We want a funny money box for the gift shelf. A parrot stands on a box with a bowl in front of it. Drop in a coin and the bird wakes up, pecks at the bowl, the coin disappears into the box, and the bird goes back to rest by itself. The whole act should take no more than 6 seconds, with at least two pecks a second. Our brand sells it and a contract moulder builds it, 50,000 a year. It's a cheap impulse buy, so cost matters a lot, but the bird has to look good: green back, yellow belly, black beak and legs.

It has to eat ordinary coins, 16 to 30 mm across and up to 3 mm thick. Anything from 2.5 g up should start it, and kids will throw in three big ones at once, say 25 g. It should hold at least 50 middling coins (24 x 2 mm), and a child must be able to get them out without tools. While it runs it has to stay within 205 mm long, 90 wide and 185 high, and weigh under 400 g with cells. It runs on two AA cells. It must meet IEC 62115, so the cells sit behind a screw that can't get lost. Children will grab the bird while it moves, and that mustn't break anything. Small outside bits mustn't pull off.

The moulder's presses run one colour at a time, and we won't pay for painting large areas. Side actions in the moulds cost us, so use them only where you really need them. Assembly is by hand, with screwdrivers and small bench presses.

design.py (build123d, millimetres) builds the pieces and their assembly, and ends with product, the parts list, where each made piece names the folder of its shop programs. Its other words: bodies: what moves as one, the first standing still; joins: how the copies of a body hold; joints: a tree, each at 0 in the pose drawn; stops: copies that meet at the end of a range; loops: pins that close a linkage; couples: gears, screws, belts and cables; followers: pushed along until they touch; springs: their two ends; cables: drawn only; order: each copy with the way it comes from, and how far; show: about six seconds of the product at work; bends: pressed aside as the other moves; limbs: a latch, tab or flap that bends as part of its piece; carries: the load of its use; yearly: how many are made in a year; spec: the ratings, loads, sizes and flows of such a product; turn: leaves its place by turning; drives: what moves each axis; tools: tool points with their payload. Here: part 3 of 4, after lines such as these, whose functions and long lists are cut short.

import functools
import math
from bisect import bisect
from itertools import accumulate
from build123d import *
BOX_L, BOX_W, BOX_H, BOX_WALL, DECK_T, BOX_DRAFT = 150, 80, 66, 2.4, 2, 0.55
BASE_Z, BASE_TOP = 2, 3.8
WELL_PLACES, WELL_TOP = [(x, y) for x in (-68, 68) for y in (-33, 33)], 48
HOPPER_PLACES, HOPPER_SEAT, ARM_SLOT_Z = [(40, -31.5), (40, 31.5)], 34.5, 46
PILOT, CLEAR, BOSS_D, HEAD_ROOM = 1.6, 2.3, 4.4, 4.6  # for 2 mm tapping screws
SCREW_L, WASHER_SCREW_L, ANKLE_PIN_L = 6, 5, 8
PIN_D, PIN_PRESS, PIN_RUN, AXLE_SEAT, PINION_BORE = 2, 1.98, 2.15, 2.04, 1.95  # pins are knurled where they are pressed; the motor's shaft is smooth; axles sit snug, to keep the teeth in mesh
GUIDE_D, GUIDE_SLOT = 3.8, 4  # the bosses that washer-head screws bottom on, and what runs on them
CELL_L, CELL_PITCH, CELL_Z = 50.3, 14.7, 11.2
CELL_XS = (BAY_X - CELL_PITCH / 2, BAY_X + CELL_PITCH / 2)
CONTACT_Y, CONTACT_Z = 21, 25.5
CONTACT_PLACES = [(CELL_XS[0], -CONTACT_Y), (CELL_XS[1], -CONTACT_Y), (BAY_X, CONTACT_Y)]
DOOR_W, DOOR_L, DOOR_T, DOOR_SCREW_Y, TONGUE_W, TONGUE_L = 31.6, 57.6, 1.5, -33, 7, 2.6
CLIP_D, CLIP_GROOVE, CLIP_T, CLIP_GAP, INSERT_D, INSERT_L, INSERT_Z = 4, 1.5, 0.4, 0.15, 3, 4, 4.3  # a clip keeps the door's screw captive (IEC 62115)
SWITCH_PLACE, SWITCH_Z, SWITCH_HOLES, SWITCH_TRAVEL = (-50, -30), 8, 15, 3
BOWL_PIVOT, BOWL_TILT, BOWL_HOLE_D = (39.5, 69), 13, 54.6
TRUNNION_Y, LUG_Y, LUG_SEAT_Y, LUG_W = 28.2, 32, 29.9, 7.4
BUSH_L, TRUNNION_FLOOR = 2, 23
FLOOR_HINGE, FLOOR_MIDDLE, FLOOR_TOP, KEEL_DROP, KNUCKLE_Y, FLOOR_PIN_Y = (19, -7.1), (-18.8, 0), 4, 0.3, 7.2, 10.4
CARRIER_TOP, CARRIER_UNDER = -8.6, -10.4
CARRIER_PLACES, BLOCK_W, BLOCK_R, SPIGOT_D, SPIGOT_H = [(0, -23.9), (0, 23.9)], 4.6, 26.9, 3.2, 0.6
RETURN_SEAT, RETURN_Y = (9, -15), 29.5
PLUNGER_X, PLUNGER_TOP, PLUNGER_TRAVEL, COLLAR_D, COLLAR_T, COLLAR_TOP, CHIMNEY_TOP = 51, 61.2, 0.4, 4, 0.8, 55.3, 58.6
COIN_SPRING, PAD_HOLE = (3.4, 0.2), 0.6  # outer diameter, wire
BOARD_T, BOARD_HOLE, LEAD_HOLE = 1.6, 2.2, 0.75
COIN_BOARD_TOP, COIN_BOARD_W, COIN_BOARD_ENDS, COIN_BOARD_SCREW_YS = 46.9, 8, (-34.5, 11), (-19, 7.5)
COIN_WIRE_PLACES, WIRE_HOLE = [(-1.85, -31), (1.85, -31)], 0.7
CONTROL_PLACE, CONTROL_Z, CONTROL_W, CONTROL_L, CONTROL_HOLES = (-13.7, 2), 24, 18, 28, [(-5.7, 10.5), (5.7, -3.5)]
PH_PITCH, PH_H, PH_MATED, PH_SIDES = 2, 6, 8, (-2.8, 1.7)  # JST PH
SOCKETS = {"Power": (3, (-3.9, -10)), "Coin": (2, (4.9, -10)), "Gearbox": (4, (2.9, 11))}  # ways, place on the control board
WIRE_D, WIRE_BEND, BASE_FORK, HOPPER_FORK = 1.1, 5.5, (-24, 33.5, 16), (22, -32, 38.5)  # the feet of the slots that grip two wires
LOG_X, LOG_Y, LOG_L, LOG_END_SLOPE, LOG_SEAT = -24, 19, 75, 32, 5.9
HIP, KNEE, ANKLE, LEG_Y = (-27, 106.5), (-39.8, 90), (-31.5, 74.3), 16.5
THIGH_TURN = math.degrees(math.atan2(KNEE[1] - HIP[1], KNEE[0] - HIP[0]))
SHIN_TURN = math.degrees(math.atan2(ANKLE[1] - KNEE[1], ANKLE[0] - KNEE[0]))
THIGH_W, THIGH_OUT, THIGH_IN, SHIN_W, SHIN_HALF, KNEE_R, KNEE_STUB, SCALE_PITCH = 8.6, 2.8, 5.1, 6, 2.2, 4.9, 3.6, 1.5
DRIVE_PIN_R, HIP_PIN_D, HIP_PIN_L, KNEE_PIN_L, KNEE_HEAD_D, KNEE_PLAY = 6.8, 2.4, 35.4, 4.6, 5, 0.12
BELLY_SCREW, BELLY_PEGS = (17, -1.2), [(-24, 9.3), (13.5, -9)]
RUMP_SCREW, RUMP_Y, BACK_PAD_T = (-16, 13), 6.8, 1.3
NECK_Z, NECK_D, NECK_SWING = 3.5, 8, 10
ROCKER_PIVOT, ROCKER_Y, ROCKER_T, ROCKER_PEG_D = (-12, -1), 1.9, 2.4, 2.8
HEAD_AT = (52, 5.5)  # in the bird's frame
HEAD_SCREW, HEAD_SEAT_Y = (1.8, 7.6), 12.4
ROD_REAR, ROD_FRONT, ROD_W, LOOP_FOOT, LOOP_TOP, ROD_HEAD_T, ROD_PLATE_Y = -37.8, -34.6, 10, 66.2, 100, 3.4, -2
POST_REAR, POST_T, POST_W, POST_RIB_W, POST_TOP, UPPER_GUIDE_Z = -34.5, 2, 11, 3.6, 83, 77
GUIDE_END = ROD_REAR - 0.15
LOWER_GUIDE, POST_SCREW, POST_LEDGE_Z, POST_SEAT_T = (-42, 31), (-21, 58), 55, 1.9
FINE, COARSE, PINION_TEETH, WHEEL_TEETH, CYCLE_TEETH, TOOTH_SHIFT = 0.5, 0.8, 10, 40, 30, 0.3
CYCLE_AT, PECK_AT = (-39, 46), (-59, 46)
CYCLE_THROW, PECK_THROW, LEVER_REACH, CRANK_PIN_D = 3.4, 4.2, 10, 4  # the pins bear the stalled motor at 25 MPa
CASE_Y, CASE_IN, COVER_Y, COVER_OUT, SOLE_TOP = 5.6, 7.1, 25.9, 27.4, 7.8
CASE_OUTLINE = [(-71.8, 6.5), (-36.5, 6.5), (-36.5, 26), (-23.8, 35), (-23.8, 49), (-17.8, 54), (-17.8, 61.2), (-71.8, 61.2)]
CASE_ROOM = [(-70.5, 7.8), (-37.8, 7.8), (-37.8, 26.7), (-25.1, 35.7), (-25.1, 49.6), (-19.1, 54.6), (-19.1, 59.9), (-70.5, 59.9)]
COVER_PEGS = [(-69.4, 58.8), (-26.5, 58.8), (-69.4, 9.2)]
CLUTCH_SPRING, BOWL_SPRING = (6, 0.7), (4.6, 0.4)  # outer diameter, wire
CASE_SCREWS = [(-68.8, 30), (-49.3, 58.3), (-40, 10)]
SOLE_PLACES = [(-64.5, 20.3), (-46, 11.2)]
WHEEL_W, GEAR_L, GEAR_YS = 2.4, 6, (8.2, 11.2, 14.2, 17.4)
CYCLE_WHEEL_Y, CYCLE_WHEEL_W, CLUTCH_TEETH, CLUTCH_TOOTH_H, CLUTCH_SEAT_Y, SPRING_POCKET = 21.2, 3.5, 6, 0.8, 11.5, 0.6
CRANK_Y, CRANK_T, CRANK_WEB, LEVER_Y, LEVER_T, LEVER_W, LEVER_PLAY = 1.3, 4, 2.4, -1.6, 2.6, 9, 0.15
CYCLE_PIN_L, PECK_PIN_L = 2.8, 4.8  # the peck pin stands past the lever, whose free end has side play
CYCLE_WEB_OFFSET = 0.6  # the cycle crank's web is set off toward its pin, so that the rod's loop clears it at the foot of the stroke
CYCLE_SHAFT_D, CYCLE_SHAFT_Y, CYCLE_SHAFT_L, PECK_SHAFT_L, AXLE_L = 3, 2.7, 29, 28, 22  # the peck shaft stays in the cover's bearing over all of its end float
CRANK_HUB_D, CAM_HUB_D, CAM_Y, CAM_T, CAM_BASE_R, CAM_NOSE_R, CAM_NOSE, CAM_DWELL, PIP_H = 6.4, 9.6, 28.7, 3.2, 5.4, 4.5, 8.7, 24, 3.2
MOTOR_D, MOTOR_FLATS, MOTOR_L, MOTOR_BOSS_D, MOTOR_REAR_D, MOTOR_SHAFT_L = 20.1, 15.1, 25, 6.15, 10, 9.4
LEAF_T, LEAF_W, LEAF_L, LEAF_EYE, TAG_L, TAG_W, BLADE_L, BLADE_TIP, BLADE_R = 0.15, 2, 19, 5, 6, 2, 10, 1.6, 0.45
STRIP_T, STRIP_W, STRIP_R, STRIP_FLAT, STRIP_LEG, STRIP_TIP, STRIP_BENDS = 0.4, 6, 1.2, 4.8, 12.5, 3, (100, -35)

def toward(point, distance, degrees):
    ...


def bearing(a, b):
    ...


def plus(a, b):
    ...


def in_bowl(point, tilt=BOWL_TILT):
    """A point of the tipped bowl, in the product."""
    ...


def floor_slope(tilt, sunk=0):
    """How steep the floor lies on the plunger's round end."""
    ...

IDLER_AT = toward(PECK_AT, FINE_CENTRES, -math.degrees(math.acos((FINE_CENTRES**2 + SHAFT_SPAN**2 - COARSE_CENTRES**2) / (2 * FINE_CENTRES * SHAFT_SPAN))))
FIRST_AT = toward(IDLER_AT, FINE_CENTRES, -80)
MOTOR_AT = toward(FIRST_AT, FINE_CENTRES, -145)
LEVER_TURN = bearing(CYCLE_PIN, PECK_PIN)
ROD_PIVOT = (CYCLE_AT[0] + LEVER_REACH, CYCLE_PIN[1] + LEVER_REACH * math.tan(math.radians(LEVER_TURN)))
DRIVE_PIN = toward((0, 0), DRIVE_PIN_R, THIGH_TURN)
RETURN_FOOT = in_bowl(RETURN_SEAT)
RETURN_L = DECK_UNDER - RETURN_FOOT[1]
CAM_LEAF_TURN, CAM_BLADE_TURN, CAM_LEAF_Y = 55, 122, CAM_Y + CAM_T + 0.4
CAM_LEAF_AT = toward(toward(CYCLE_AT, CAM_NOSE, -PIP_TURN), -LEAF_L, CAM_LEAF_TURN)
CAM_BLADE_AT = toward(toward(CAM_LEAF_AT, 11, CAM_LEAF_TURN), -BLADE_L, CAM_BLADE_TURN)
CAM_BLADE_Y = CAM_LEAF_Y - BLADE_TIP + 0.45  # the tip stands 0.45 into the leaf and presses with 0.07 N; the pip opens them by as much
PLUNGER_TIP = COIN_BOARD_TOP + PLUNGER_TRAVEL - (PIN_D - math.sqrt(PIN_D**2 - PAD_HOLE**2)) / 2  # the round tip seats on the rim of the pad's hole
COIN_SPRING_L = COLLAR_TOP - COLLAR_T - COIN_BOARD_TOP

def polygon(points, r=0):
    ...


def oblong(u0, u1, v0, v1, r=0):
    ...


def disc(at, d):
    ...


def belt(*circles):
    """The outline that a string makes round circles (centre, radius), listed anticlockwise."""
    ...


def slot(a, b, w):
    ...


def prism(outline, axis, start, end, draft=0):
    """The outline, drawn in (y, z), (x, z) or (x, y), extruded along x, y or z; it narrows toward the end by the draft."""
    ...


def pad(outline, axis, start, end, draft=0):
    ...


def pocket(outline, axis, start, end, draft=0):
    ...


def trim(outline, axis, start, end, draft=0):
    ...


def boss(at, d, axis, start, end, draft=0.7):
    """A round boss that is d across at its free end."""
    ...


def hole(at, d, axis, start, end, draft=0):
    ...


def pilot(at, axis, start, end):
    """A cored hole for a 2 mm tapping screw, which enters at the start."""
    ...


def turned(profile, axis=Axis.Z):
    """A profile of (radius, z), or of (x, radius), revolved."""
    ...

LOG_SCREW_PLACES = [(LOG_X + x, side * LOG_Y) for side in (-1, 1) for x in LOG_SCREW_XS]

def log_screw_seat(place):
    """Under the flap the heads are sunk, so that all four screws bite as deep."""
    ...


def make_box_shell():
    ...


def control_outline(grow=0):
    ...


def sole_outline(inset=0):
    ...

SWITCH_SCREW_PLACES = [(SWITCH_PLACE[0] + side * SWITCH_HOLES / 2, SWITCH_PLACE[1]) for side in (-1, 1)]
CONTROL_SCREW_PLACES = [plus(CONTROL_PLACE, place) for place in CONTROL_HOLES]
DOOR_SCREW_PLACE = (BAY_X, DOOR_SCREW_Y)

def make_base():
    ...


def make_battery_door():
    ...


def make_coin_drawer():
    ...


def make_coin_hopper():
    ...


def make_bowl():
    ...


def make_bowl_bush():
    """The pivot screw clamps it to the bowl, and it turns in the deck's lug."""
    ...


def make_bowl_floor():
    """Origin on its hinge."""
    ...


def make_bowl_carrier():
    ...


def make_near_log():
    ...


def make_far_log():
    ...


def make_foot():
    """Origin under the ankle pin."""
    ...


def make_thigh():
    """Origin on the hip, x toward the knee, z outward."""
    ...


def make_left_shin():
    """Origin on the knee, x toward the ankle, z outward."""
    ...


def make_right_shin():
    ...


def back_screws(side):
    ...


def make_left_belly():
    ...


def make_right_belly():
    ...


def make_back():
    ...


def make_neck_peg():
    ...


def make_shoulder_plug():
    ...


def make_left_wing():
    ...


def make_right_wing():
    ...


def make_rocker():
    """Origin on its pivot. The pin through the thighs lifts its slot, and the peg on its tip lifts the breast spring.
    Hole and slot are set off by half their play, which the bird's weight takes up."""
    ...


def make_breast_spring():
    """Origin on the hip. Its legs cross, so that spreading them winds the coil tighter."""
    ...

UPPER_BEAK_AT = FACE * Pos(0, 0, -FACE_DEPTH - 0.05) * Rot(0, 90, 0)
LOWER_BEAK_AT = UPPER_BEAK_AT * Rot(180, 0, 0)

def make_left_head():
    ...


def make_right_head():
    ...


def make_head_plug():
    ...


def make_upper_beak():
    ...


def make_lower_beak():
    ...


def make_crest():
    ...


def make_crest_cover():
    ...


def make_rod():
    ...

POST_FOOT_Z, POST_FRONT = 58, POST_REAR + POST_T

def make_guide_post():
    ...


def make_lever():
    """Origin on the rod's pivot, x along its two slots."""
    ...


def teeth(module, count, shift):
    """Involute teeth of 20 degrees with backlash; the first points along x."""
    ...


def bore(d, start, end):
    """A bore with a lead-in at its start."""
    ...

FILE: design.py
def compound_gear(module, length, bore_d):
    with BuildPart() as gear:
        extrude(teeth(FINE, WHEEL_TEETH, -TOOTH_SHIFT), WHEEL_W)
        extrude(Pos(0, 0, WHEEL_W) * teeth(module, PINION_TEETH, TOOTH_SHIFT), length - WHEEL_W)
        bore(bore_d, 0, length)
    return gear.part


def make_fast_gear():
    return compound_gear(FINE, GEAR_L, PIN_RUN)


def make_peck_gear():
    return compound_gear(FINE, GEAR_L, PIN_PRESS)


def make_slow_gear():
    return compound_gear(COARSE, COVER_Y - 0.5 - GEAR_YS[3], PIN_RUN)


def make_pinion():
    with BuildPart() as pinion:
        extrude(teeth(FINE, PINION_TEETH, TOOTH_SHIFT), 4)
        bore(PINION_BORE, 0, 4)
    return pinion.part


def clutch_teeth(z, grow):
    """Flanks of 45 degrees, greased."""
    crest, top = 0.3 + grow, z + CLUTCH_TOOTH_H + grow
    tooth = prism(polygon([(-crest - top + z, z), (crest + top - z, z), (crest, top), (-crest, top)]), "x", 2.8 - 5 * grow, CAM_HUB_D / 2 - 0.3 + 40 * grow)
    return [Rot(0, 0, k * 360 / CLUTCH_TEETH) * tooth for k in range(CLUTCH_TEETH)]


def make_cycle_wheel():
    with BuildPart() as wheel:
        extrude(teeth(COARSE, CYCLE_TEETH, -TOOTH_SHIFT), CYCLE_WHEEL_W)
        add(turned([(5.4, CYCLE_WHEEL_W), (9, CYCLE_WHEEL_W), (8.9, 2), (5.5, 2)]), mode=Mode.SUBTRACT)
        add(clutch_teeth(CYCLE_WHEEL_W, 0))
        hole((0, 0), CLUTCH_SPRING[0] + 0.3, "z", 0, SPRING_POCKET)  # centres the spring
        bore(CYCLE_SHAFT_D + 0.15, SPRING_POCKET, CYCLE_WHEEL_W)
    return wheel.part


def make_cycle_cam():
    """Origin on its inner face. Its nose tips the bowl, its pip lifts the switch leaf, and its hub is the clutch ring."""
    crown = CYCLE_WHEEL_Y + CYCLE_WHEEL_W - CAM_Y
    with BuildPart() as cam:
        extrude(belt(((0, 0), CAM_BASE_R), *((toward((0, 0), CAM_NOSE, turn), CAM_NOSE_R) for turn in (-CAM_DWELL / 2, CAM_DWELL / 2))), CAM_T)
        pad(disc((0, 0), 2 * (CAM_NOSE + CAM_NOSE_R)) & polygon([(0, 0), toward((0, 0), 20, -CAM_DWELL / 2), toward((0, 0), 20, CAM_DWELL / 2)]), "z", 0, CAM_T)  # dwell
        pad(disc((0, 0), 2 * CAM_BASE_R - 0.1), "z", 0, COVER_OUT + 0.3 - CAM_Y)  # stands the cam and the finger off the cover
        pad(disc((0, 0), CAM_HUB_D), "z", 0, crown)
        add(clutch_teeth(crown, 0.02), mode=Mode.SUBTRACT)
        add(Pos(CAM_NOSE, 0, CAM_T) * turned([(0, 0), (CAM_NOSE_R - 0.3, 0), (1, PIP_H), (0, PIP_H)]))
        hole((CAM_NOSE, 0), 4, "z", 0, CAM_T + 0.3, 2)
        bore(CYCLE_SHAFT_D - 0.03, crown, CAM_T)
    return cam.part


def crank_pin(throw, length):
    pad(disc((throw, 0), CRANK_PIN_D), "z", 0, -length)
    hole((throw, 0), 1.6, "z", -length, -0.3, 1)


def make_cycle_crank():
    with BuildPart() as crank:
        pad(disc((CYCLE_WEB_OFFSET, 0), 2 * (CYCLE_THROW - CYCLE_WEB_OFFSET) + CRANK_PIN_D + 0.6), "z", 0, CRANK_WEB, 1)
        pad(disc((0, 0), CRANK_HUB_D + 1.6), "z", CRANK_WEB, CRANK_T, 1)
        crank_pin(CYCLE_THROW, CYCLE_PIN_L)
        seat = CLUTCH_SEAT_Y - CRANK_Y
        boss((0, 0), CRANK_HUB_D - 0.1, "z", CRANK_T, seat, 0.55)
        boss((0, 0), 4.4, "z", seat, seat + 1.5)  # centres the spring
        bore(CYCLE_SHAFT_D - 0.03, seat + 1.5, CYCLE_SHAFT_Y - CRANK_Y)
        hole((0, 0), 2, "z", 0, CRANK_WEB)  # vent
    return crank.part


def make_peck_crank():
    with BuildPart() as crank:
        pad(disc((0, 0), 2 * PECK_THROW + CRANK_PIN_D + 0.6), "z", 0, CRANK_WEB, 1)
        pad(disc((0, 0), CRANK_HUB_D), "z", CRANK_WEB, CRANK_T, 1)
        crank_pin(PECK_THROW, PECK_PIN_L)
        bore(PIN_PRESS, CRANK_T, 0)
    return crank.part


def shaft(d, length):
    with BuildPart() as wire:
        Cylinder(d / 2, length, align=(Align.CENTER, Align.CENTER, Align.MIN))
        chamfer(wire.edges().filter_by(GeomType.CIRCLE), 0.3)
    return wire.part


KNEE_PIN_PROFILE = [(0, -KNEE_PIN_L), (PIN_D / 2 - 0.3, -KNEE_PIN_L), (PIN_D / 2, 0.3 - KNEE_PIN_L), (PIN_D / 2, 0), (KNEE_HEAD_D / 2, 0), (KNEE_HEAD_D / 2, 0.4), (KNEE_HEAD_D / 2 - 0.6, 0.7), (0, 0.7)]


def make_knee_pin():
    """Origin under the head; the shank points down."""
    with BuildPart() as pin:
        add(turned(KNEE_PIN_PROFILE))
    return pin.part


def make_cycle_shaft():
    return shaft(CYCLE_SHAFT_D, CYCLE_SHAFT_L)


def make_peck_shaft():
    return shaft(PIN_D, PECK_SHAFT_L)


HIP_PIN_END = [(HIP_PIN_D / 2, LEG_Y - THIGH_IN), (PIN_D / 2, LEG_Y - THIGH_IN), (PIN_D / 2, HIP_PIN_L / 2 - 0.3), (PIN_D / 2 - 0.3, HIP_PIN_L / 2), (0, HIP_PIN_L / 2)]
HIP_PIN_PROFILE = [*((r, -z) for r, z in HIP_PIN_END[::-1]), *HIP_PIN_END]


def make_hip_pin():
    """Origin in its middle. The knurled ends pass the bearings freely, and the thighs stop on its shoulders."""
    with BuildPart() as pin:
        add(turned(HIP_PIN_PROFILE))
    return pin.part


def make_ankle_pin():
    return shaft(PIN_D, ANKLE_PIN_L)


def motor_outline(grow):
    return (disc((0, 0), MOTOR_D + 2 * grow) & oblong(-20, 20, -MOTOR_FLATS / 2 - grow, MOTOR_FLATS / 2 + grow)).faces()[0]


AXLE_Y = CASE_Y - 0.3

def make_gear_case():
    collar_end = CASE_Y - 7
    with BuildPart() as case:
        add(prism(polygon(CASE_OUTLINE, 3), "y", COVER_Y, CASE_Y, 0.55))
        pad(oblong(CASE_OUTLINE[0][0] + 1.5, CASE_OUTLINE[1][0] - 1.5, BASE_TOP, SOLE_TOP), "y", COVER_Y, CASE_Y, 0.55)
        pad(oblong(CASE_OUTLINE[0][0] + 1.8, CASE_OUTLINE[1][0] - 1.8, BASE_TOP, BASE_TOP + 1), "y", COVER_Y, CASE_Y)  # flat sole
        add([case_room(), sole_pocket()], mode=Mode.SUBTRACT)
        for at in CASE_SCREWS:
            boss(at, 5, "y", CASE_IN, COVER_Y)
            pilot(at, "y", COVER_Y, COVER_Y - 6)
            hole(at, 3, "y", CASE_Y, COVER_Y - 6, 0.7)
        for at in COVER_PEGS:
            boss(at, 3.6, "y", CASE_IN, COVER_Y, 0.55)
            pad(disc(at, 1.9), "y", COVER_Y, COVER_OUT, 2)
        for place in SOLE_PLACES:
            boss(place, BOSS_D, "z", SOLE_TOP - 1, BASE_TOP)
            hole(place, PILOT, "z", BASE_TOP, SOLE_TOP + 0.6)
        # Bearings
        for at, top in ((FIRST_AT, GEAR_YS[0] - 0.3), (IDLER_AT, GEAR_YS[1] - 0.15)):
            boss(at, 3.7, "y", CASE_IN, top)
            boss(at, 4.2, "y", CASE_Y, CASE_Y - 1.5)
            hole(at, AXLE_SEAT + 2 * (top - AXLE_Y) * math.tan(math.radians(0.55)), "y", top, AXLE_Y - 0.15, 0.55)
        boss(PECK_AT, 4.2, "y", CASE_IN, GEAR_YS[1] - 0.6)
        hole(PECK_AT, PIN_RUN + 0.06, "y", GEAR_YS[1], CASE_Y, 0.55)
        boss(CYCLE_AT, CRANK_HUB_D + 2.6, "y", CASE_IN, CASE_IN + 1.5)
        hole(CYCLE_AT, CRANK_HUB_D + 0.2, "y", CASE_Y, CASE_IN + 1.5)
        # Collar that holds the motor by its flats
        add(Pos(MOTOR_AT[0], 0, MOTOR_AT[1]) * (prism(motor_outline(1.5), "y", CASE_Y, collar_end, 0.6) - prism(motor_outline(0.16), "y", collar_end, CASE_Y, 0.6)))
        hole(MOTOR_AT, MOTOR_BOSS_D + 0.1, "y", CASE_Y, CASE_IN)
        # Lower guide of the rod
        boss(LOWER_GUIDE, 6, "y", CASE_Y, ROD_PLATE_Y + 0.15)
        boss(LOWER_GUIDE, GUIDE_D, "y", ROD_PLATE_Y + 0.15, ROD_PLATE_Y - 3, 0.55)
        pilot(LOWER_GUIDE, "y", ROD_PLATE_Y - 3, 1)
        hole(LOWER_GUIDE, 3.4, "y", CASE_IN, 1, 0.7)
        # Seat of the guide post
        boss(POST_SCREW, BOSS_D + 0.2, "y", CASE_IN, CASE_Y + 4.5)
        hole(POST_SCREW, PILOT, "y", CASE_Y, CASE_Y + 4.5)
        pad(oblong(POST_FRONT, POST_SCREW[0] + 1.5, POST_LEDGE_Z - 1.2, POST_LEDGE_Z), "y", CASE_Y, CASE_Y - 2)
    return case.part


def sole_pocket():
    return prism(oblong(*sole_outline(), 0.8), "z", BASE_TOP, SOLE_TOP - 1.3, 1)


def case_room():
    return prism(polygon(CASE_ROOM, 1.7), "y", COVER_Y, CASE_IN, 0.55)


def make_gear_cover():
    with BuildPart() as cover:
        pad(polygon(CASE_OUTLINE, 3), "y", COVER_Y, COVER_OUT)
        for at in CASE_SCREWS:
            hole(at, CLEAR, "y", COVER_Y, COVER_OUT)
        for at in COVER_PEGS:
            hole(at, 2, "y", COVER_Y, COVER_OUT)
        for at, d, end in ((FIRST_AT, AXLE_SEAT, AXLE_Y + AXLE_L), (IDLER_AT, AXLE_SEAT, AXLE_Y + AXLE_L), (PECK_AT, PIN_RUN, CRANK_Y + PECK_SHAFT_L)):
            boss(at, 4.2, "y", COVER_OUT, end + 1.3)
            boss(at, 4, "y", COVER_Y, COVER_Y - 0.3)
            add(Pos(at[0], 0, at[1]) * Rot(-90, 0, 0) * turned([(0, COVER_Y - 0.3), (d / 2 + 0.3, COVER_Y - 0.3), (d / 2, COVER_Y), (d / 2, end + 0.15), (0, end + 0.15)]), mode=Mode.SUBTRACT)
        boss(toward(FIRST_AT, 5.5, -40), 2, "y", COVER_Y, GEAR_YS[0] + WHEEL_W + 0.2)  # keeps the first gear in its place
        hole(CYCLE_AT, CAM_HUB_D + 0.2, "y", COVER_Y, COVER_OUT)
        # Seats of the cam switch: each strip's square eye lies between two cheeks, which set its direction
        for at, top, turn in ((CAM_LEAF_AT, CAM_LEAF_Y, CAM_LEAF_TURN), (CAM_BLADE_AT, CAM_BLADE_Y, CAM_BLADE_TURN)):
            seat, half = Pos(*at) * Rot(0, 0, turn), LEAF_EYE / 2
            boss(at, BOSS_D, "y", COVER_OUT, top)
            pad(seat * oblong(-half, 0.7, -half - 1.1, half + 1.1, 0.3), "y", COVER_OUT, top + 0.8, 0.55)
            pocket(seat * oblong(-half - 1, half, -half - 0.05, half + 0.05), "y", top, top + 1)
            hole(at, PILOT, "y", COVER_Y, top)
    return cover.part


def coil(outer, wire, length):
    with BuildPart() as spring:
        with BuildSketch():
            Circle(outer / 2)
            Circle(outer / 2 - wire, mode=Mode.SUBTRACT)
        extrude(amount=length)
    return spring.part


def make_clutch_spring():
    return coil(*CLUTCH_SPRING, CYCLE_WHEEL_Y + SPRING_POCKET - CLUTCH_SEAT_Y)


def make_bowl_spring():
    return coil(*BOWL_SPRING, RETURN_L)


def make_coin_spring():
    return coil(*COIN_SPRING, COIN_SPRING_L)



def leaf_outline(length):
    """A leaf along x from its eye, with a solder tag behind."""
    eye = LEAF_EYE / 2
    side = [(-TAG_L, TAG_W / 2), (-eye, TAG_W / 2), (-eye, eye), (eye, eye), (eye, LEAF_W / 2), (length, LEAF_W / 2)]
    return [*side[::-1], *((x, -y) for x, y in side)]


def bent_strip(start, turn, thickness, radius, legs, bends):
    """The side view of a strip: its underside runs from start, straight for each leg, and turns through each bend between them."""
    under, over, point = [], [], start
    lifted = lambda p, way: toward(p, thickness, way + 90)
    for leg, bend in zip(legs, (*bends, 0)):
        end = toward(point, leg, turn)
        under.append(Edge.make_line(point, end))
        over.append(Edge.make_line(lifted(point, turn), lifted(end, turn)))
        point = end
        if bend:
            r = radius + thickness if bend > 0 else -radius
            centre, ways = toward(end, r, turn + 90), [turn + bend * k / 2 for k in range(3)]
            arc = [toward(centre, r, way - 90) for way in ways]
            under.append(Edge.make_three_point_arc(*arc))
            over.append(Edge.make_three_point_arc(*map(lifted, arc, ways)))
            point, turn = arc[-1], ways[-1]
    return Face(Wire([*under, Edge.make_line(point, lifted(point, turn)), *over, Edge.make_line(start, lifted(start, 0))]))


def make_switch_leaf():
    with BuildPart() as leaf:
        extrude(polygon(leaf_outline(LEAF_L + 1.5), 0.3), LEAF_T)
        hole((0, 0), CLEAR, "z", 0, LEAF_T)
    return leaf.part


BLADE_FLAT = BLADE_L - BLADE_R - LEAF_T / 2
BLADE_LEG = BLADE_TIP - BLADE_R - LEAF_T


def make_switch_blade():
    with BuildPart() as blade:
        pad(bent_strip((-TAG_L, 0), 0, LEAF_T, BLADE_R, (TAG_L + BLADE_FLAT, BLADE_LEG), (90,)), "y", -LEAF_EYE, LEAF_EYE)
        trim(polygon(leaf_outline(BLADE_L + 2), 0.3), "z", -1, 3)
        hole((0, 0), CLEAR, "z", 0, LEAF_T)
    return blade.part


def cell_strip():
    """Origin under the screw's head, upside down: the leg rises, leans back to the cell, and its tip leads the cell in."""
    return bent_strip((-TAG_L, 0), 0, STRIP_T, STRIP_R, (TAG_L + STRIP_FLAT, STRIP_LEG, STRIP_TIP), STRIP_BENDS)


def terminal_outline(length):
    half = STRIP_W / 2
    side = [(-TAG_L, TAG_W / 2), (-half, TAG_W / 2), (-half, half), (length, half)]
    return [*side[::-1], *((x, -y) for x, y in side)]


def bridge_outline(length):
    half = STRIP_W / 2
    side = [(-half, CELL_PITCH / 2 + half), (length, CELL_PITCH / 2 + half), (length, CELL_PITCH / 2 - half), (half, CELL_PITCH / 2 - half)]
    return [*side, *((x, -y) for x, y in side[::-1])]


def cell_contact(outline):
    with BuildPart() as contact:
        pad(cell_strip(), "y", -15, 15)
        trim(polygon(outline(20), 0.3), "z", -1, 25)
        hole((0, 0), CLEAR, "z", 0, STRIP_T)
    return contact.part


def make_cell_terminal():
    return cell_contact(terminal_outline)


def make_cell_bridge():
    return cell_contact(bridge_outline)


PLUNGER_COLLAR = [(PIN_D / 2, -COLLAR_T - 0.8), (COIN_SPRING[0] / 2 - COIN_SPRING[1] - 0.1, -COLLAR_T), (COLLAR_D / 2, -COLLAR_T), (COLLAR_D / 2, 0)]


def plunger_outline():
    """Half of the plunger's section: a wire with round ends, a collar, and a cone that centres the spring."""
    r = PIN_D / 2
    tip, top = (0, PLUNGER_TIP - COLLAR_TOP + r), (0, PLUNGER_TOP - COLLAR_TOP - r)
    return (slot(tip, top, PIN_D) + polygon([(0, PLUNGER_COLLAR[0][1]), *PLUNGER_COLLAR, (0, 0)]) & oblong(0, 9, -20, 20)).faces()[0]


def make_coin_plunger():
    """Origin on top of its collar."""
    with BuildPart() as plunger:
        add(turned(plunger_outline()))
    return plunger.part


# ---- Boards

def ph_pins(ways, place=(0, 0)):
    return [plus(place, ((k - (ways - 1) / 2) * PH_PITCH, 0)) for k in range(ways)]


def coin_outline():
    return oblong(-COIN_BOARD_W / 2, COIN_BOARD_W / 2, *COIN_BOARD_ENDS, 1)


def make_coin_board():
    """Origin under the plunger. The spring stands on a ring of gilt copper, and the plunger's tip comes down on the pad inside it."""
    with BuildPart() as board:
        extrude(coin_outline(), BOARD_T)
        hole((0, 0), PAD_HOLE, "z", 0, BOARD_T)
        for y in COIN_BOARD_SCREW_YS:
            hole((0, y), BOARD_HOLE, "z", 0, BOARD_T)
        for place in COIN_WIRE_PLACES:
            hole(place, WIRE_HOLE, "z", 0, BOARD_T)
    return board.part


def make_control_board():
    with BuildPart() as board:
        extrude(control_outline(), BOARD_T)
        for place in CONTROL_HOLES:
            hole(place, BOARD_HOLE, "z", 0, BOARD_T)
        for ways, place in SOCKETS.values():
            for pin in ph_pins(ways, place):
                hole(pin, LEAD_HOLE, "z", 0, BOARD_T)
    return board.part


# ---- Bought parts

def cross_recess(head_d, head_h):
    for turn in (0, 90):
        add(Rot(0, 0, turn) * prism(polygon([(-0.3 * head_d, head_h), (-0.1 * head_d, 0.4), (0.1 * head_d, 0.4), (0.3 * head_d, head_h)]), "y", -0.25, 0.25), mode=Mode.SUBTRACT)


def tapping_screw(d, length, head_d, head_h, washer_d=0):
    """Origin under the head; the shank points down."""
    rim = [(washer_d / 2, 0), (washer_d / 2, 0.5), (head_d / 2, 0.5)] if washer_d else [(head_d / 2, 0), (head_d / 2, 0.55 * head_h)]
    with BuildPart() as screw:
        add(turned([(0, -length), (0.1 * d, -length), (d / 2, 0.8 * d - length), (d / 2, 0), *rim, (0.34 * head_d, head_h), (0, head_h)]))
        cross_recess(head_d, head_h)
    return screw.part


def make_door_screw():
    """M2 pan head, grooved for a DIN 6799 clip; origin under the head."""
    top, foot = 0.025 - DOOR_T - CLIP_GAP, -0.025 - DOOR_T - CLIP_GAP - CLIP_T
    with BuildPart() as screw:
        add(turned([(0, -SCREW_L), (0.75, -SCREW_L), (1, 0.25 - SCREW_L), (1, foot), (CLIP_GROOVE / 2, foot), (CLIP_GROOVE / 2, top), (1, top), (1, 0), (2, 0), (2, 0.7), (1.2, 1.6), (0, 1.6)]))
        cross_recess(4, 1.6)
    return screw.part


def make_door_clip():
    """DIN 6799 1.5, open toward +x."""
    with BuildPart() as clip:
        pad(disc((0, 0), CLIP_D), "z", 0, CLIP_T)
        hole((0, 0), CLIP_GROOVE, "z", 0, CLIP_T)
        pocket(polygon([(0, -0.64), (0.8, -0.64), (2, -1.1), (2, 1.1), (0.8, 0.64), (0, 0.64)]), "z", 0, CLIP_T)
    return clip.part


def make_door_insert():
    with BuildPart() as insert:
        pad(disc((0, 0), INSERT_D), "z", 0, -INSERT_L)
        hole((0, 0), 2, "z", 0, -INSERT_L)
    return insert.part


def ph_outline(ways, inset=0):
    half = (ways - 1) * PH_PITCH / 2 + 1.95 - inset
    return oblong(-half, half, PH_SIDES[0] + inset, PH_SIDES[1] - inset)


def ph_key(ways):
    return oblong(0.5 - (ways - 1) * PH_PITCH / 2, (ways - 1) * PH_PITCH / 2 - 0.5, 1, PH_SIDES[1])


def ph_socket(ways):
    """JST B-PH-K; origin on the board, in the middle of its pins."""
    with BuildPart() as socket:
        pad(ph_outline(ways), "z", 0, PH_H)
        pocket(ph_outline(ways, 0.55), "z", 1.2, PH_H)
        pocket(ph_key(ways), "z", 2, PH_H)
        for pin in ph_pins(ways):
            pad(disc(pin, 0.6), "z", -3.4, 4.8)
    return socket.part


def ph_plug(ways):
    """JST PHR, where it sits in its socket."""
    with BuildPart() as plug:
        pad(ph_outline(ways, 0.55), "z", 1.2, PH_MATED)
        pad(ph_key(ways), "z", 2.2, PH_MATED)
        pad(ph_outline(ways), "z", PH_MATED - 1, PH_MATED)
        for pin in ph_pins(ways):
            hole(pin, 0.6, "z", 1.2, PH_MATED)
            hole(pin, WIRE_D + 0.2, "z", 5.2, PH_MATED)
    return plug.part


def make_power_socket():
    return ph_socket(SOCKETS["Power"][0])


def make_coin_socket():
    return ph_socket(SOCKETS["Coin"][0])


def make_gearbox_socket():
    return ph_socket(SOCKETS["Gearbox"][0])


def make_power_plug():
    return ph_plug(SOCKETS["Power"][0])


def make_coin_plug():
    return ph_plug(SOCKETS["Coin"][0])


def make_gearbox_plug():
    return ph_plug(SOCKETS["Gearbox"][0])


def make_screw():
    return tapping_screw(2, SCREW_L, 3.8, 1.66)


def make_big_screw():
    return tapping_screw(2.2, 6.5, 4.2, 1.83)


def make_washer_screw():
    return tapping_screw(2, WASHER_SCREW_L, 3.6, 1.4, 5.5)


def make_axle():
    return shaft(PIN_D, AXLE_L)


MOTOR_TAG_X, MOTOR_TAG_Z = 6.5, 2 - MOTOR_L


def make_motor():
    """Origin on its front face; the terminals lie on its -y flat."""
    with BuildPart() as motor:
        extrude(motor_outline(0), -MOTOR_L)
        fillet(motor.edges().group_by(Axis.Z)[-1], 0.8)
        pad(disc((0, 0), MOTOR_BOSS_D), "z", 0, 1.7)
        pad(disc((0, 0), MOTOR_REAR_D), "z", -MOTOR_L, -MOTOR_L - 2.3)
        pad(oblong(-4.25, 4.25, -MOTOR_FLATS / 2 - 1.4, 0), "z", -MOTOR_L, 4 - MOTOR_L)  # brush holder
        pad(oblong(-MOTOR_TAG_X - 1, MOTOR_TAG_X + 1, -MOTOR_FLATS / 2 - 1.2, -MOTOR_FLATS / 2 - 0.9), "z", MOTOR_TAG_Z - 1, MOTOR_TAG_Z + 1)  # terminals
        hole((0, 0), PIN_D + 0.05, "z", 2, 1 - MOTOR_L)
    return motor.part


def make_motor_shaft():
    with BuildPart() as rotor:
        pad(disc((0, 0), PIN_D), "z", 1.1 - MOTOR_L, MOTOR_SHAFT_L)
        chamfer(rotor.edges().group_by(Axis.Z)[-1], 0.2)
    return rotor.part


def make_capacitor():
    """Origin between the feet of its leads."""
    with BuildPart() as capacitor:
        pad(disc((0, 0), 5), "z", 1, 3.4)
        fillet(capacitor.edges().filter_by(GeomType.CIRCLE), 0.9)
        pad(disc((0, 2.2), 0.5), "x", -MOTOR_TAG_X + 0.7, MOTOR_TAG_X - 0.7)
        for side in (-1, 1):
            pad(disc((side * (MOTOR_TAG_X - 0.9), 0), 0.6), "z", 0, 2.6)
    return capacitor.part


FUSE_D, FUSE_T, FUSE_PITCH, FUSE_LEAD_D = 7.4, 3.1, 5.1, 0.5


def make_fuse():
    """Radial PTC; origin at the end of one lead, which points along -y."""
    with BuildPart() as fuse:
        pad(disc((-FUSE_PITCH / 2, 4 + FUSE_D / 2), FUSE_D), "z", -FUSE_T / 2, FUSE_T / 2)
        fillet(fuse.edges().filter_by(GeomType.CIRCLE), 1)
        for x in (0, -FUSE_PITCH):
            pad(disc((x, 0), FUSE_LEAD_D), "y", 0, 7)
    return fuse.part


def make_slide_switch():
    """Origin on its mounting face; the knob points down."""
    with BuildPart() as switch:
        pad(oblong(-9.8, 9.8, -2.8, 2.8, 1.5), "z", 0, 0.5)
        pad(oblong(-5.3, 5.3, -2.8, 2.8), "z", 0, 5.2)
        pocket(oblong(-1.5 - SWITCH_TRAVEL / 2, 1.5 + SWITCH_TRAVEL / 2, -1.6, 1.6), "z", 0, 1)
        pocket(oblong(-3.2 - SWITCH_TRAVEL / 2, 3.2 + SWITCH_TRAVEL / 2, -1.6, 1.6), "z", 0.5, 2.5)
        for x in (-3, 0, 3):
            pad(oblong(x - 0.2, x + 0.2, -0.8, 0.8), "z", 5.2, 8)
        for side in (-1, 1):
            hole((side * SWITCH_HOLES / 2, 0), CLEAR, "z", 0, 0.5)
    return switch.part


def make_switch_knob():
    with BuildPart() as knob:
        pad(oblong(-1.5, 1.5, -1.5, 1.5), "z", -5, 1)
        pad(oblong(-3.1, 3.1, -1.5, 1.5), "z", 0.55, 2.45)
    return knob.part


def make_cell():
    """IEC LR6 (AA)."""
    with BuildPart() as cell:
        pad(disc((0, 0), 14.3), "z", 0, CELL_L - 1.2)
        chamfer(cell.edges().filter_by(GeomType.CIRCLE), 0.4)
        pad(disc((0, 0), 5.1), "z", CELL_L - 1.2, CELL_L)
    return cell.part


# ---- Places

def on_axle(at, y, turn=0, side=1):
    """A piece whose z lies along side * y, and whose x is turned from the product's x toward z."""
    return Pos(at[0], y, at[1]) * Rot(0, -turn, 0) * Rot(-90 * side, 0, 0)


def meshed(turn, count, at, other_count, other_at):
    """How the other gear must be turned to mesh with this one."""
    line = bearing(at, other_at)
    return line + 180 + 180 / other_count - (turn - line) * count / other_count


def upside_down(place, z, turn=0):
    return Pos(*place, z) * Rot(0, 0, turn) * Rot(180, 0, 0)


def xyz(at, y):
    return [at[0], y, at[1]]


def point(frame, *local):
    return list((frame * Pos(*local)).position)


BIRD = Pos(HIP[0], 0, HIP[1])
HEAD = BIRD * Pos(HEAD_AT[0], 0, HEAD_AT[1])
BOWL = Pos(BOWL_PIVOT[0], 0, BOWL_PIVOT[1]) * Rot(0, -BOWL_TILT, 0)
SLOW_TURN = meshed(0, CYCLE_TEETH, CYCLE_AT, PINION_TEETH, IDLER_AT)
PECK_GEAR_TURN = meshed(SLOW_TURN, WHEEL_TEETH, IDLER_AT, PINION_TEETH, PECK_AT)
IDLER_TURN = meshed(PECK_GEAR_TURN, WHEEL_TEETH, PECK_AT, PINION_TEETH, IDLER_AT)
FIRST_TURN = meshed(IDLER_TURN, WHEEL_TEETH, IDLER_AT, PINION_TEETH, FIRST_AT)
PINION_TURN = meshed(FIRST_TURN, WHEEL_TEETH, FIRST_AT, PINION_TEETH, MOTOR_AT)
MOTOR = on_axle(MOTOR_AT, CASE_Y)
SWITCH = Pos(*SWITCH_PLACE, SWITCH_Z)
CAM_LEAF, CAM_BLADE = on_axle(CAM_LEAF_AT, CAM_LEAF_Y, CAM_LEAF_TURN), on_axle(CAM_BLADE_AT, CAM_BLADE_Y, CAM_BLADE_TURN)
FLOOR = Pos(xyz(in_bowl(FLOOR_HINGE), 0)) * Rot(0, -floor_slope(BOWL_TILT), 0)
COIN_BOARD, CONTROL = Pos(PLUNGER_X, 0, COIN_BOARD_TOP - BOARD_T), Pos(*CONTROL_PLACE, CONTROL_Z)
PLUGS = {name: CONTROL * Pos(*place, BOARD_T) for name, (_, place) in SOCKETS.items()}
CELL_CONTACTS = [upside_down(place, CONTACT_Z + STRIP_T, math.copysign(90, place[1])) for place in CONTACT_PLACES]
FUSE = Pos(CONTACT_PLACES[0][0], 3.5 - CONTACT_Y, CONTACT_Z + STRIP_T + FUSE_LEAD_D / 2)

SCREWS = {
    "case": [on_axle(at, COVER_OUT) for at in CASE_SCREWS],
    "cam switch": [CAM_BLADE * Pos(0, 0, LEAF_T), CAM_LEAF * Pos(0, 0, LEAF_T)],
    "post": [on_axle(POST_SCREW, CASE_Y - POST_SEAT_T, side=-1)],
    "contacts": [Pos(*place, CONTACT_Z + STRIP_T) for place in CONTACT_PLACES],
    "switch": [Pos(*place, SWITCH_Z + 0.5) for place in SWITCH_SCREW_PLACES],
    "sole": [upside_down(place, BASE_Z) for place in SOLE_PLACES],
    "logs": [upside_down(place, log_screw_seat(place)) for place in LOG_SCREW_PLACES],
    "control board": [Pos(*place, CONTROL_Z + BOARD_T) for place in CONTROL_SCREW_PLACES],
    "coin board": [COIN_BOARD * upside_down((0, y), 0) for y in COIN_BOARD_SCREW_YS],
    "hopper": [upside_down(place, HOPPER_SEAT - 1.5) for place in HOPPER_PLACES],
    "carrier": [BOWL * upside_down(place, CARRIER_UNDER) for place in CARRIER_PLACES],
    "head": [HEAD * on_axle(HEAD_SCREW, -HEAD_SEAT_Y, side=-1)],
    "belly": [BIRD * on_axle(BELLY_SCREW, -3, side=-1)],
    "near back": [BIRD * on_axle(at, -y - BACK_PAD_T, side=-1) for at, y in back_screws(-1)],
    "far back": [BIRD * on_axle(at, y + BACK_PAD_T) for at, y in back_screws(1)],
}


def screws(*jobs):
    """The names of the screws that do these jobs."""
    every = [job for job, places in SCREWS.items() for _ in places]
    return [f"Screw-{k}" for k, job in enumerate(every, 1) if job in jobs]


if __name__ == "__main__":
    screw, big_screw, washer_screw, bush = make_screw(), make_big_screw(), make_washer_screw(), make_bowl_bush()
    foot, thigh, hip_pin, knee_pin, ankle_pin = make_foot(), make_thigh(), make_hip_pin(), make_knee_pin(), make_ankle_pin()
    fast_gear, axle, terminal, cell = make_fast_gear(), make_axle(), make_cell_terminal(), make_cell()
    assembly = Compound(children=[
        Location() * make_base(),  # Base-1
        Location() * make_box_shell(),  # Box shell-1
        Location() * make_battery_door(),  # Battery door-1
        upside_down(DOOR_SCREW_PLACE, BASE_Z) * make_door_screw(),  # Door screw-1
        Pos(*DOOR_SCREW_PLACE, BASE_Z + DOOR_T + CLIP_GAP) * make_door_clip(),  # Door clip-1
        upside_down(DOOR_SCREW_PLACE, INSERT_Z) * make_door_insert(),  # Door insert-1
        Location() * make_coin_drawer(),  # Coin drawer-1
        Location() * make_coin_hopper(),  # Coin hopper-1
        Pos(PLUNGER_X, 0, COLLAR_TOP) * make_coin_plunger(),  # Coin plunger-1
        Pos(PLUNGER_X, 0, COIN_BOARD_TOP) * make_coin_spring(),  # Coin spring-1
        COIN_BOARD * make_coin_board(),  # Coin board-1
        Pos(LOG_X, -LOG_Y, BOX_H) * make_near_log(),  # Near log-1
        Pos(LOG_X, LOG_Y, BOX_H) * make_far_log(),  # Far log-1
        BOWL * make_bowl(),  # Bowl-1
        *[on_axle(BOWL_PIVOT, side * TRUNNION_Y, side=side) * bush for side in (-1, 1)],  # Bowl bush
        FLOOR * make_bowl_floor(),  # Bowl floor-1
        BOWL * make_bowl_carrier(),  # Bowl carrier-1
        Pos(RETURN_FOOT[0], RETURN_Y, RETURN_FOOT[1]) * make_bowl_spring(),  # Bowl spring-1
        *[Pos(ANKLE[0], side * LEG_Y, BOX_H + LOG_SEAT) * foot for side in (-1, 1)],  # Foot
        *[on_axle(ANKLE, side * LEG_Y - ANKLE_PIN_L / 2) * ankle_pin for side in (-1, 1)],  # Ankle pin
        on_axle(KNEE, -LEG_Y, SHIN_TURN, -1) * make_right_shin(),  # Right shin-1
        on_axle(KNEE, LEG_Y, SHIN_TURN) * make_left_shin(),  # Left shin-1
        *[on_axle(HIP, side * LEG_Y, THIGH_TURN, side) * thigh for side in (-1, 1)],  # Thigh
        *[BIRD * on_axle(at, 0) * hip_pin for at in ((0, 0), DRIVE_PIN)],  # Hip pin
        BIRD * make_right_belly(),  # Right belly-1
        BIRD * make_left_belly(),  # Left belly-1
        BIRD * make_back(),  # Back with tail-1
        BIRD * Pos(0, 0, NECK_Z) * make_neck_peg(),  # Neck peg-1
        BIRD * make_shoulder_plug(),  # Shoulder plug-1
        BIRD * make_right_wing(),  # Right wing-1
        BIRD * make_left_wing(),  # Left wing-1
        BIRD * on_axle(ROCKER_PIVOT, ROCKER_Y + ROCKER_T, side=-1) * make_rocker(),  # Rocker-1
        BIRD * on_axle((0, 0), ROCKER_Y + ROCKER_T + 0.55) * make_breast_spring(),  # Breast spring-1
        HEAD * make_right_head(),  # Right head-1
        HEAD * make_left_head(),  # Left head-1
        HEAD * make_head_plug(),  # Head plug-1
        HEAD * UPPER_BEAK_AT * make_upper_beak(),  # Upper beak-1
        HEAD * LOWER_BEAK_AT * make_lower_beak(),  # Lower beak-1
        HEAD * make_crest(),  # Crest-1
        HEAD * make_crest_cover(),  # Crest cover-1
        Location() * make_rod(),  # Rod-1
        Location() * make_guide_post(),  # Guide post-1
        on_axle(ROD_PIVOT, LEVER_Y, LEVER_TURN) * make_lever(),  # Lever-1
        Location() * make_gear_case(),  # Gear case-1
        Location() * make_gear_cover(),  # Gear cover-1
        MOTOR * make_motor(),  # Motor-1
        MOTOR * make_motor_shaft(),  # Motor shaft-1
        Pos(point(MOTOR, 0, -MOTOR_FLATS / 2 - 1.2, MOTOR_TAG_Z)) * make_capacitor(),  # Capacitor-1
        on_axle(MOTOR_AT, GEAR_YS[0] - 0.3, PINION_TURN) * make_pinion(),  # Pinion-1
        on_axle(FIRST_AT, GEAR_YS[0], FIRST_TURN) * fast_gear,  # Fast gear-1
        on_axle(IDLER_AT, GEAR_YS[1], IDLER_TURN) * fast_gear,  # Fast gear-2
        on_axle(PECK_AT, GEAR_YS[2], PECK_GEAR_TURN) * make_peck_gear(),  # Peck gear-1
        on_axle(IDLER_AT, GEAR_YS[3], SLOW_TURN) * make_slow_gear(),  # Slow gear-1
        *[on_axle(at, AXLE_Y) * axle for at in (FIRST_AT, IDLER_AT)],  # Axle
        on_axle(PECK_AT, CRANK_Y) * make_peck_shaft(),  # Peck shaft-1
        on_axle(PECK_AT, CRANK_Y, -90) * make_peck_crank(),  # Peck crank-1
        on_axle(CYCLE_AT, CYCLE_SHAFT_Y) * make_cycle_shaft(),  # Cycle shaft-1
        on_axle(CYCLE_AT, CRANK_Y, 90) * make_cycle_crank(),  # Cycle crank-1
        on_axle(CYCLE_AT, CLUTCH_SEAT_Y) * make_clutch_spring(),  # Clutch spring-1
        on_axle(CYCLE_AT, CYCLE_WHEEL_Y) * make_cycle_wheel(),  # Cycle wheel-1
        on_axle(CYCLE_AT, CAM_Y) * make_cycle_cam(),  # Cycle cam-1
        CAM_LEAF * make_switch_leaf(),  # Switch leaf-1
        CAM_BLADE * make_switch_blade(),  # Switch blade-1
        CONTROL * make_control_board(),  # Control board-1
        PLUGS["Power"] * make_power_socket(),  # Power socket-1
        PLUGS["Coin"] * make_coin_socket(),  # Coin socket-1
        PLUGS["Gearbox"] * make_gearbox_socket(),  # Gearbox socket-1
        PLUGS["Power"] * make_power_plug(),  # Power plug-1
        PLUGS["Coin"] * make_coin_plug(),  # Coin plug-1
        PLUGS["Gearbox"] * make_gearbox_plug(),  # Gearbox plug-1
        *[frame * terminal for frame in CELL_CONTACTS[:2]],  # Cell terminal
        CELL_CONTACTS[2] * make_cell_bridge(),  # Cell bridge-1
        *[on_axle((x, CELL_Z), -side * CELL_L / 2, side=side) * cell for x, side in zip(CELL_XS, (-1, 1))],  # Cell
        FUSE * make_fuse(),  # Fuse-1
        SWITCH * make_slide_switch(),  # Slide switch-1
        SWITCH * Pos(-SWITCH_TRAVEL / 2, 0, 0) * make_switch_knob(),  # Switch knob-1
        *[place * screw for places in SCREWS.values() for place in places],  # Screw
        *[upside_down(place, WELL_TOP - 1.5) * big_screw for place in WELL_PLACES],  # Big screw
        *[on_axle(BOWL_PIVOT, side * (TRUNNION_Y + BUSH_L), side=side) * big_screw for side in (-1, 1)],  # Big screw
        Pos(GUIDE_END, 0, UPPER_GUIDE_Z) * Rot(0, -90, 0) * washer_screw,  # Washer screw-1
        on_axle(LOWER_GUIDE, ROD_PLATE_Y - 3, side=-1) * washer_screw,  # Washer screw-2
        on_axle(ROD_PIVOT, LEVER_Y + LEVER_T + 0.2) * washer_screw,  # Washer screw-3
        *[on_axle(KNEE, side * (LEG_Y - KNEE_STUB), side=-side) * knee_pin for side in (-1, 1)],  # Knee pin
    ])


def made(name, finish, material="ABS", **more):
    return {name: {"folder": name.lower().replace(" ", "_"), "material": material, "finish": finish, **more}}


def put(copies, way, travel):
    return {"put": [copies] if isinstance(copies, str) else copies, "from": way, "travel": travel}


def hinge(name, on, moves, at, axis=(0, 1, 0), **more):
    return {"name": name, "type": "hinge", "on": on, "moves": moves, "at": at, "axis": list(axis), **more}

def slide(name, on, moves, at, axis, travel, **more):
    return {"name": name, "type": "slide", "on": on, "moves": moves, "at": at, "axis": list(axis), "range": travel, **more}


def pin_in_slot(slotted, pinned, at, y, turn):
    return {"type": "slot", "between": [slotted, pinned], "at": xyz(at, y), "axis": [0, 1, 0], "along": xyz(toward((0, 0), 1, turn), 0)}


def wire(colour, *corners):
    """A 26 AWG wire that runs from corner to corner, with round bends."""
    spots = [Vector(p) for p in corners]
    ways = [(b - a).normalized() for a, b in zip(spots, spots[1:])]
    through = [(spots[0], ways[0])]
    for spot, a, b in zip(spots[1:], ways, ways[1:]):
        reach = WIRE_BEND * math.tan(math.radians(a.get_angle(b) / 2))
        through += [(spot - a * reach, a), (spot + b * reach, b)]
    return {"d": WIRE_D, "finish": f"{colour} plastic", "through": [["frame", list(p), list(way)] for p, way in [*through, (spots[-1], ways[-1])]]}


def out_of_plug(name, pin, rise):
    """Up from the crimp of a plug's pin, counted from 1."""
    place = ph_pins(SOCKETS[name][0])[pin - 1]
    return [point(PLUGS[name], *place, z) for z in (PH_MATED - 1.5, PH_MATED + rise)]


def in_fork(fork, place, way):
    """The height of a wire in a fork that opens this way; place is 0 or 1 in its slot."""
    return fork[2] + way * (place + 0.55) * WIRE_D * 1.05


def coin_wire(colour, pin):
    """From the coin plug through the bulkhead's notch, and along under the hopper's near flank to the coin board."""
    start, place = out_of_plug("Coin", pin, 11), COIN_WIRE_PLACES[pin - 1]
    x, y, z = start[0][0] - 1.5, HOPPER_FORK[1], in_fork(HOPPER_FORK, pin - 1, -1)
    return wire(colour, *start, [x, y, z], [28, y, z], [41, -35.5, z], point(COIN_BOARD, *place, z - COIN_BOARD_TOP + BOARD_T), point(COIN_BOARD, *place, 0))


def cam_wire(pin, turn_x, contact):
    """From the gearbox plug round the end of the cell bay, under the bowl's finger, to the cam switch."""
    start = out_of_plug("Gearbox", pin, 7)
    (x, _, top), y, z = start[1], BASE_FORK[1], in_fork(BASE_FORK, 4 - pin, 1)
    return wire("yellow", *start, [x, 25, top], [x, y, z], [turn_x, y, z], tag(contact))


def tag(frame):
    return point(frame, 1 - TAG_L, 0, LEAF_T / 2)


CREAM, GREEN, YELLOW, BROWN, BLACK, WHITE = "#f6efc0 plastic", "#7cc63f plastic", "#e2b714 plastic", "#5a463e plastic", "#18181a plastic", "white plastic"
POM, WIRE = "acetal (POM)", "cold-heading steel C10C"
UP, DOWN, NEAR, FAR, REAR, FRONT = [0, 0, 1], [0, 0, -1], [0, -1, 0], [0, 1, 0], [-1, 0, 0], [1, 0, 0]
BOWL_DOWN = xyz(toward((0, 0), 1, BOWL_TILT - 90), 0)
MOTOR_NAME = "small brushed DC motor 130, 3 V, 12300 rpm"
SWITCH_NAME = f"slide switch, SPDT, 2 A DC, with mounting ears, holes {SWITCH_HOLES} mm apart"  # the stalled motor sends up to 1.3 A through it
MOTOR_TAGS = [point(MOTOR, side * (MOTOR_TAG_X + 0.5), -MOTOR_FLATS / 2 - 1.2, MOTOR_TAG_Z) for side in (-1, 1)]
SWITCH_TAGS = [point(SWITCH, x, 0, 7.6) for x in (0, -3)]
FLOOR_DROP = floor_slope(BOWL_TILT) - BOWL_TILT
RATIO = (WHEEL_TEETH / PINION_TEETH) ** 4 * CYCLE_TEETH / PINION_TEETH

product = {
    "name": "Tori-Bako coin-eating parrot bank, a battery toy",
    "yearly": 50000,
    "pieces": {
        **made("Box shell", CREAM), **made("Base", CREAM), **made("Battery door", CREAM), **made("Coin drawer", CREAM), **made("Coin hopper", CREAM),
        **made("Bowl", CREAM), **made("Bowl floor", CREAM), **made("Bowl carrier", CREAM), **made("Guide post", CREAM),
        **made("Near log", BROWN), **made("Far log", BROWN),
        **made("Foot", BLACK), **made("Right shin", BLACK), **made("Left shin", BLACK), **made("Thigh", BLACK), **made("Upper beak", BLACK), **made("Lower beak", BLACK),
        **made("Right belly", YELLOW), **made("Left belly", YELLOW), **made("Crest", YELLOW), **made("Crest cover", YELLOW),
        **made("Back with tail", GREEN), **made("Right wing", GREEN), **made("Left wing", GREEN), **made("Right head", GREEN), **made("Left head", GREEN),
        **made("Neck peg", GREEN), **made("Shoulder plug", GREEN), **made("Head plug", GREEN), **made("Rod", GREEN),
        **made("Gear case", CREAM), **made("Gear cover", CREAM),
        **made("Pinion", WHITE, POM), **made("Fast gear", WHITE, POM), **made("Peck gear", WHITE, POM), **made("Slow gear", WHITE, POM),
        **made("Cycle wheel", WHITE, POM), **made("Cycle cam", WHITE, POM), **made("Cycle crank", WHITE, POM), **made("Peck crank", WHITE, POM),
        **made("Lever", WHITE, POM), **made("Rocker", WHITE, POM), **made("Bowl bush", WHITE, POM),
        **made("Cycle shaft", "nickel", WIRE), **made("Peck shaft", "nickel", WIRE),
        **made("Hip pin", "nickel", WIRE), **made("Knee pin", "blackened steel", WIRE), **made("Ankle pin", "blackened steel", WIRE),
        **made("Clutch spring", "steel", "stainless steel 304"), **made("Bowl spring", "steel", "stainless steel 304"), **made("Breast spring", "steel", "spring steel", flexible=True),
        **made("Switch leaf", "silver", "phosphor bronze", flexible=True), **made("Switch blade", "silver", "phosphor bronze", flexible=True),
        **made("Cell terminal", "nickel", "phosphor bronze", flexible=True), **made("Cell bridge", "nickel", "phosphor bronze", flexible=True),
        **made("Coin plunger", "gold", "brass C260"), **made("Coin spring", "gold", "stainless steel 304"), **made("Coin board", "green", "FR4"), **made("Control board", "green", "FR4"),
        **{f"{name} socket": {"bought": f"JST B{ways}B-PH-K board socket, {ways} ways, 2 A", "material": "nylon", "finish": WHITE, "grams": round(0.05 * ways + 0.05, 2)} for name, (ways, _) in SOCKETS.items()},
        **{f"{name} plug": {"bought": f"JST PHR-{ways} crimp plug, {ways} ways, 2 A", "material": "nylon", "finish": WHITE, "grams": round(0.05 * ways, 2)} for name, (ways, _) in SOCKETS.items()},
        "Motor": {"bought": MOTOR_NAME, "material": "steel", "finish": "zinc steel", "grams": 16.3},
        "Motor shaft": {"bought": MOTOR_NAME, "material": "steel", "finish": "steel", "grams": 0.8},
        "Capacitor": {"bought": "ceramic disc capacitor 100 nF 50 V", "material": "ceramic", "finish": "#c98a3a plastic", "grams": 0.2},
        "Fuse": {"bought": "resettable PTC fuse MF-R040, radial, holds 0.4 A, trips at 0.8 A", "material": "epoxy", "finish": "#d9b43a plastic", "grams": 0.3},
        "Slide switch": {"bought": SWITCH_NAME, "material": "zinc steel", "finish": "zinc steel", "grams": 0.9},
        "Switch knob": {"bought": SWITCH_NAME, "material": "pom", "finish": "black plastic", "grams": 0.1},
        "Cell": {"bought": "CELL AA", "grams": 23.5},
        "Axle": {"bought": f"ISO2338 2x{AXLE_L}"},
        "Screw": {"bought": f"TAPPING 2x{SCREW_L}"}, "Big screw": {"bought": "TAPPING 2.2x6.5"},
        "Door screw": {"bought": f"captive pan-head screw M2 x {SCREW_L}, cross recess, grooved for a clip", "material": "steel", "finish": "zinc steel", "grams": 0.25,
                       "threads": [{"male": True, "d": 2, "pitch": 0.4, "from": [0, 0, BASE_Z - INSERT_Z], "to": [0, 0, -SCREW_L]}]},
        "Door clip": {"bought": f"DIN6799 {CLIP_GROOVE}"}, "Door insert": {"bought": f"INSERT M2x{INSERT_L}"},
        "Washer screw": {"bought": f"washer-head tapping screw for plastics 2 x {WASHER_SCREW_L}", "material": "steel", "finish": "zinc steel", "grams": 0.25,
                         "threads": [{"male": True, "d": 2, "pitch": -0.9, "from": [0, 0, 0], "to": [0, 0, -WASHER_SCREW_L]}]},
    },
    "bodies": {
        "frame": ["Base-1"],
        "rotor": ["Motor shaft-1", "Pinion-1"],
        "first gear": ["Fast gear-1"],
        "idler gear": ["Fast gear-2"],
        "peck crank": ["Peck gear-1", "Peck shaft-1", "Peck crank-1"],
        "slow gear": ["Slow gear-1"],
        "cycle shaft": ["Cycle shaft-1", "Cycle crank-1", "Clutch spring-1", "Cycle wheel-1", "Cycle cam-1"],  # the wheel is loose, and ratchets on the cam's hub under overload
        "lever": ["Lever-1"],
        "rod": ["Rod-1", "Washer screw-3"],
        "thighs": ["Thigh-1", "Thigh-2", "Hip pin-1", "Hip pin-2", "Knee pin-1", "Knee pin-2"],
        "right shin": ["Right shin-1"],
        "left shin": ["Left shin-1"],
        "rocker": ["Rocker-1"],
        "bird": ["Right belly-1", "Left belly-1", "Back with tail-1", "Neck peg-1", "Shoulder plug-1", *screws("belly", "near back", "far back")],
        "breast spring": ["Breast spring-1"],
        "right wing": ["Right wing-1"],
        "left wing": ["Left wing-1"],
        "head": ["Right head-1", "Left head-1", "Head plug-1", "Upper beak-1", "Lower beak-1", "Crest-1", "Crest cover-1", *screws("head")],
        "bowl": ["Bowl-1", "Bowl carrier-1", "Bowl bush-1", "Bowl bush-2", "Big screw-5", "Big screw-6", *screws("carrier")],
        "bowl floor": ["Bowl floor-1"],
        "plunger": ["Coin plunger-1"],
        "drawer": ["Coin drawer-1"],
        "knob": ["Switch knob-1"],
    },
    "joins": [  # glue is solvent cement; every press is on a knurl, except the pinion's and the plugs'
        ["Pinion-1", "Motor shaft-1", "press"], ["Peck gear-1", "Peck shaft-1", "press"], ["Peck crank-1", "Peck shaft-1", "press"],
        ["Cycle crank-1", "Cycle shaft-1", "press"], ["Cycle cam-1", "Cycle shaft-1", "press"], ["Capacitor-1", "Motor-1", "solder"], ["Fuse-1", "Cell terminal-1", "solder"],
        ["Door insert-1", "Base-1", "press"], ["Door clip-1", "Door screw-1", "snap"],
        *[[f"{name} socket-1", "Control board-1", "solder"] for name in SOCKETS], *[[f"{name} plug-1", f"{name} socket-1", "press"] for name in SOCKETS],
        ["Foot-1", "Near log-1", "glue"], ["Foot-2", "Far log-1", "glue"], ["Ankle pin-1", "Foot-1", "press"], ["Ankle pin-2", "Foot-2", "press"],
        *[[f"Hip pin-{pin}", f"Thigh-{leg}", "press"] for pin in (1, 2) for leg in (1, 2)], *[[f"Knee pin-{leg}", f"Thigh-{leg}", "press"] for leg in (1, 2)],
        ["Right wing-1", "Back with tail-1", "snap"], ["Left wing-1", "Back with tail-1", "snap"],
        ["Shoulder plug-1", "Back with tail-1", "glue"], ["Head plug-1", "Right head-1", "glue"], ["Crest cover-1", "Crest-1", "glue"],
    ],
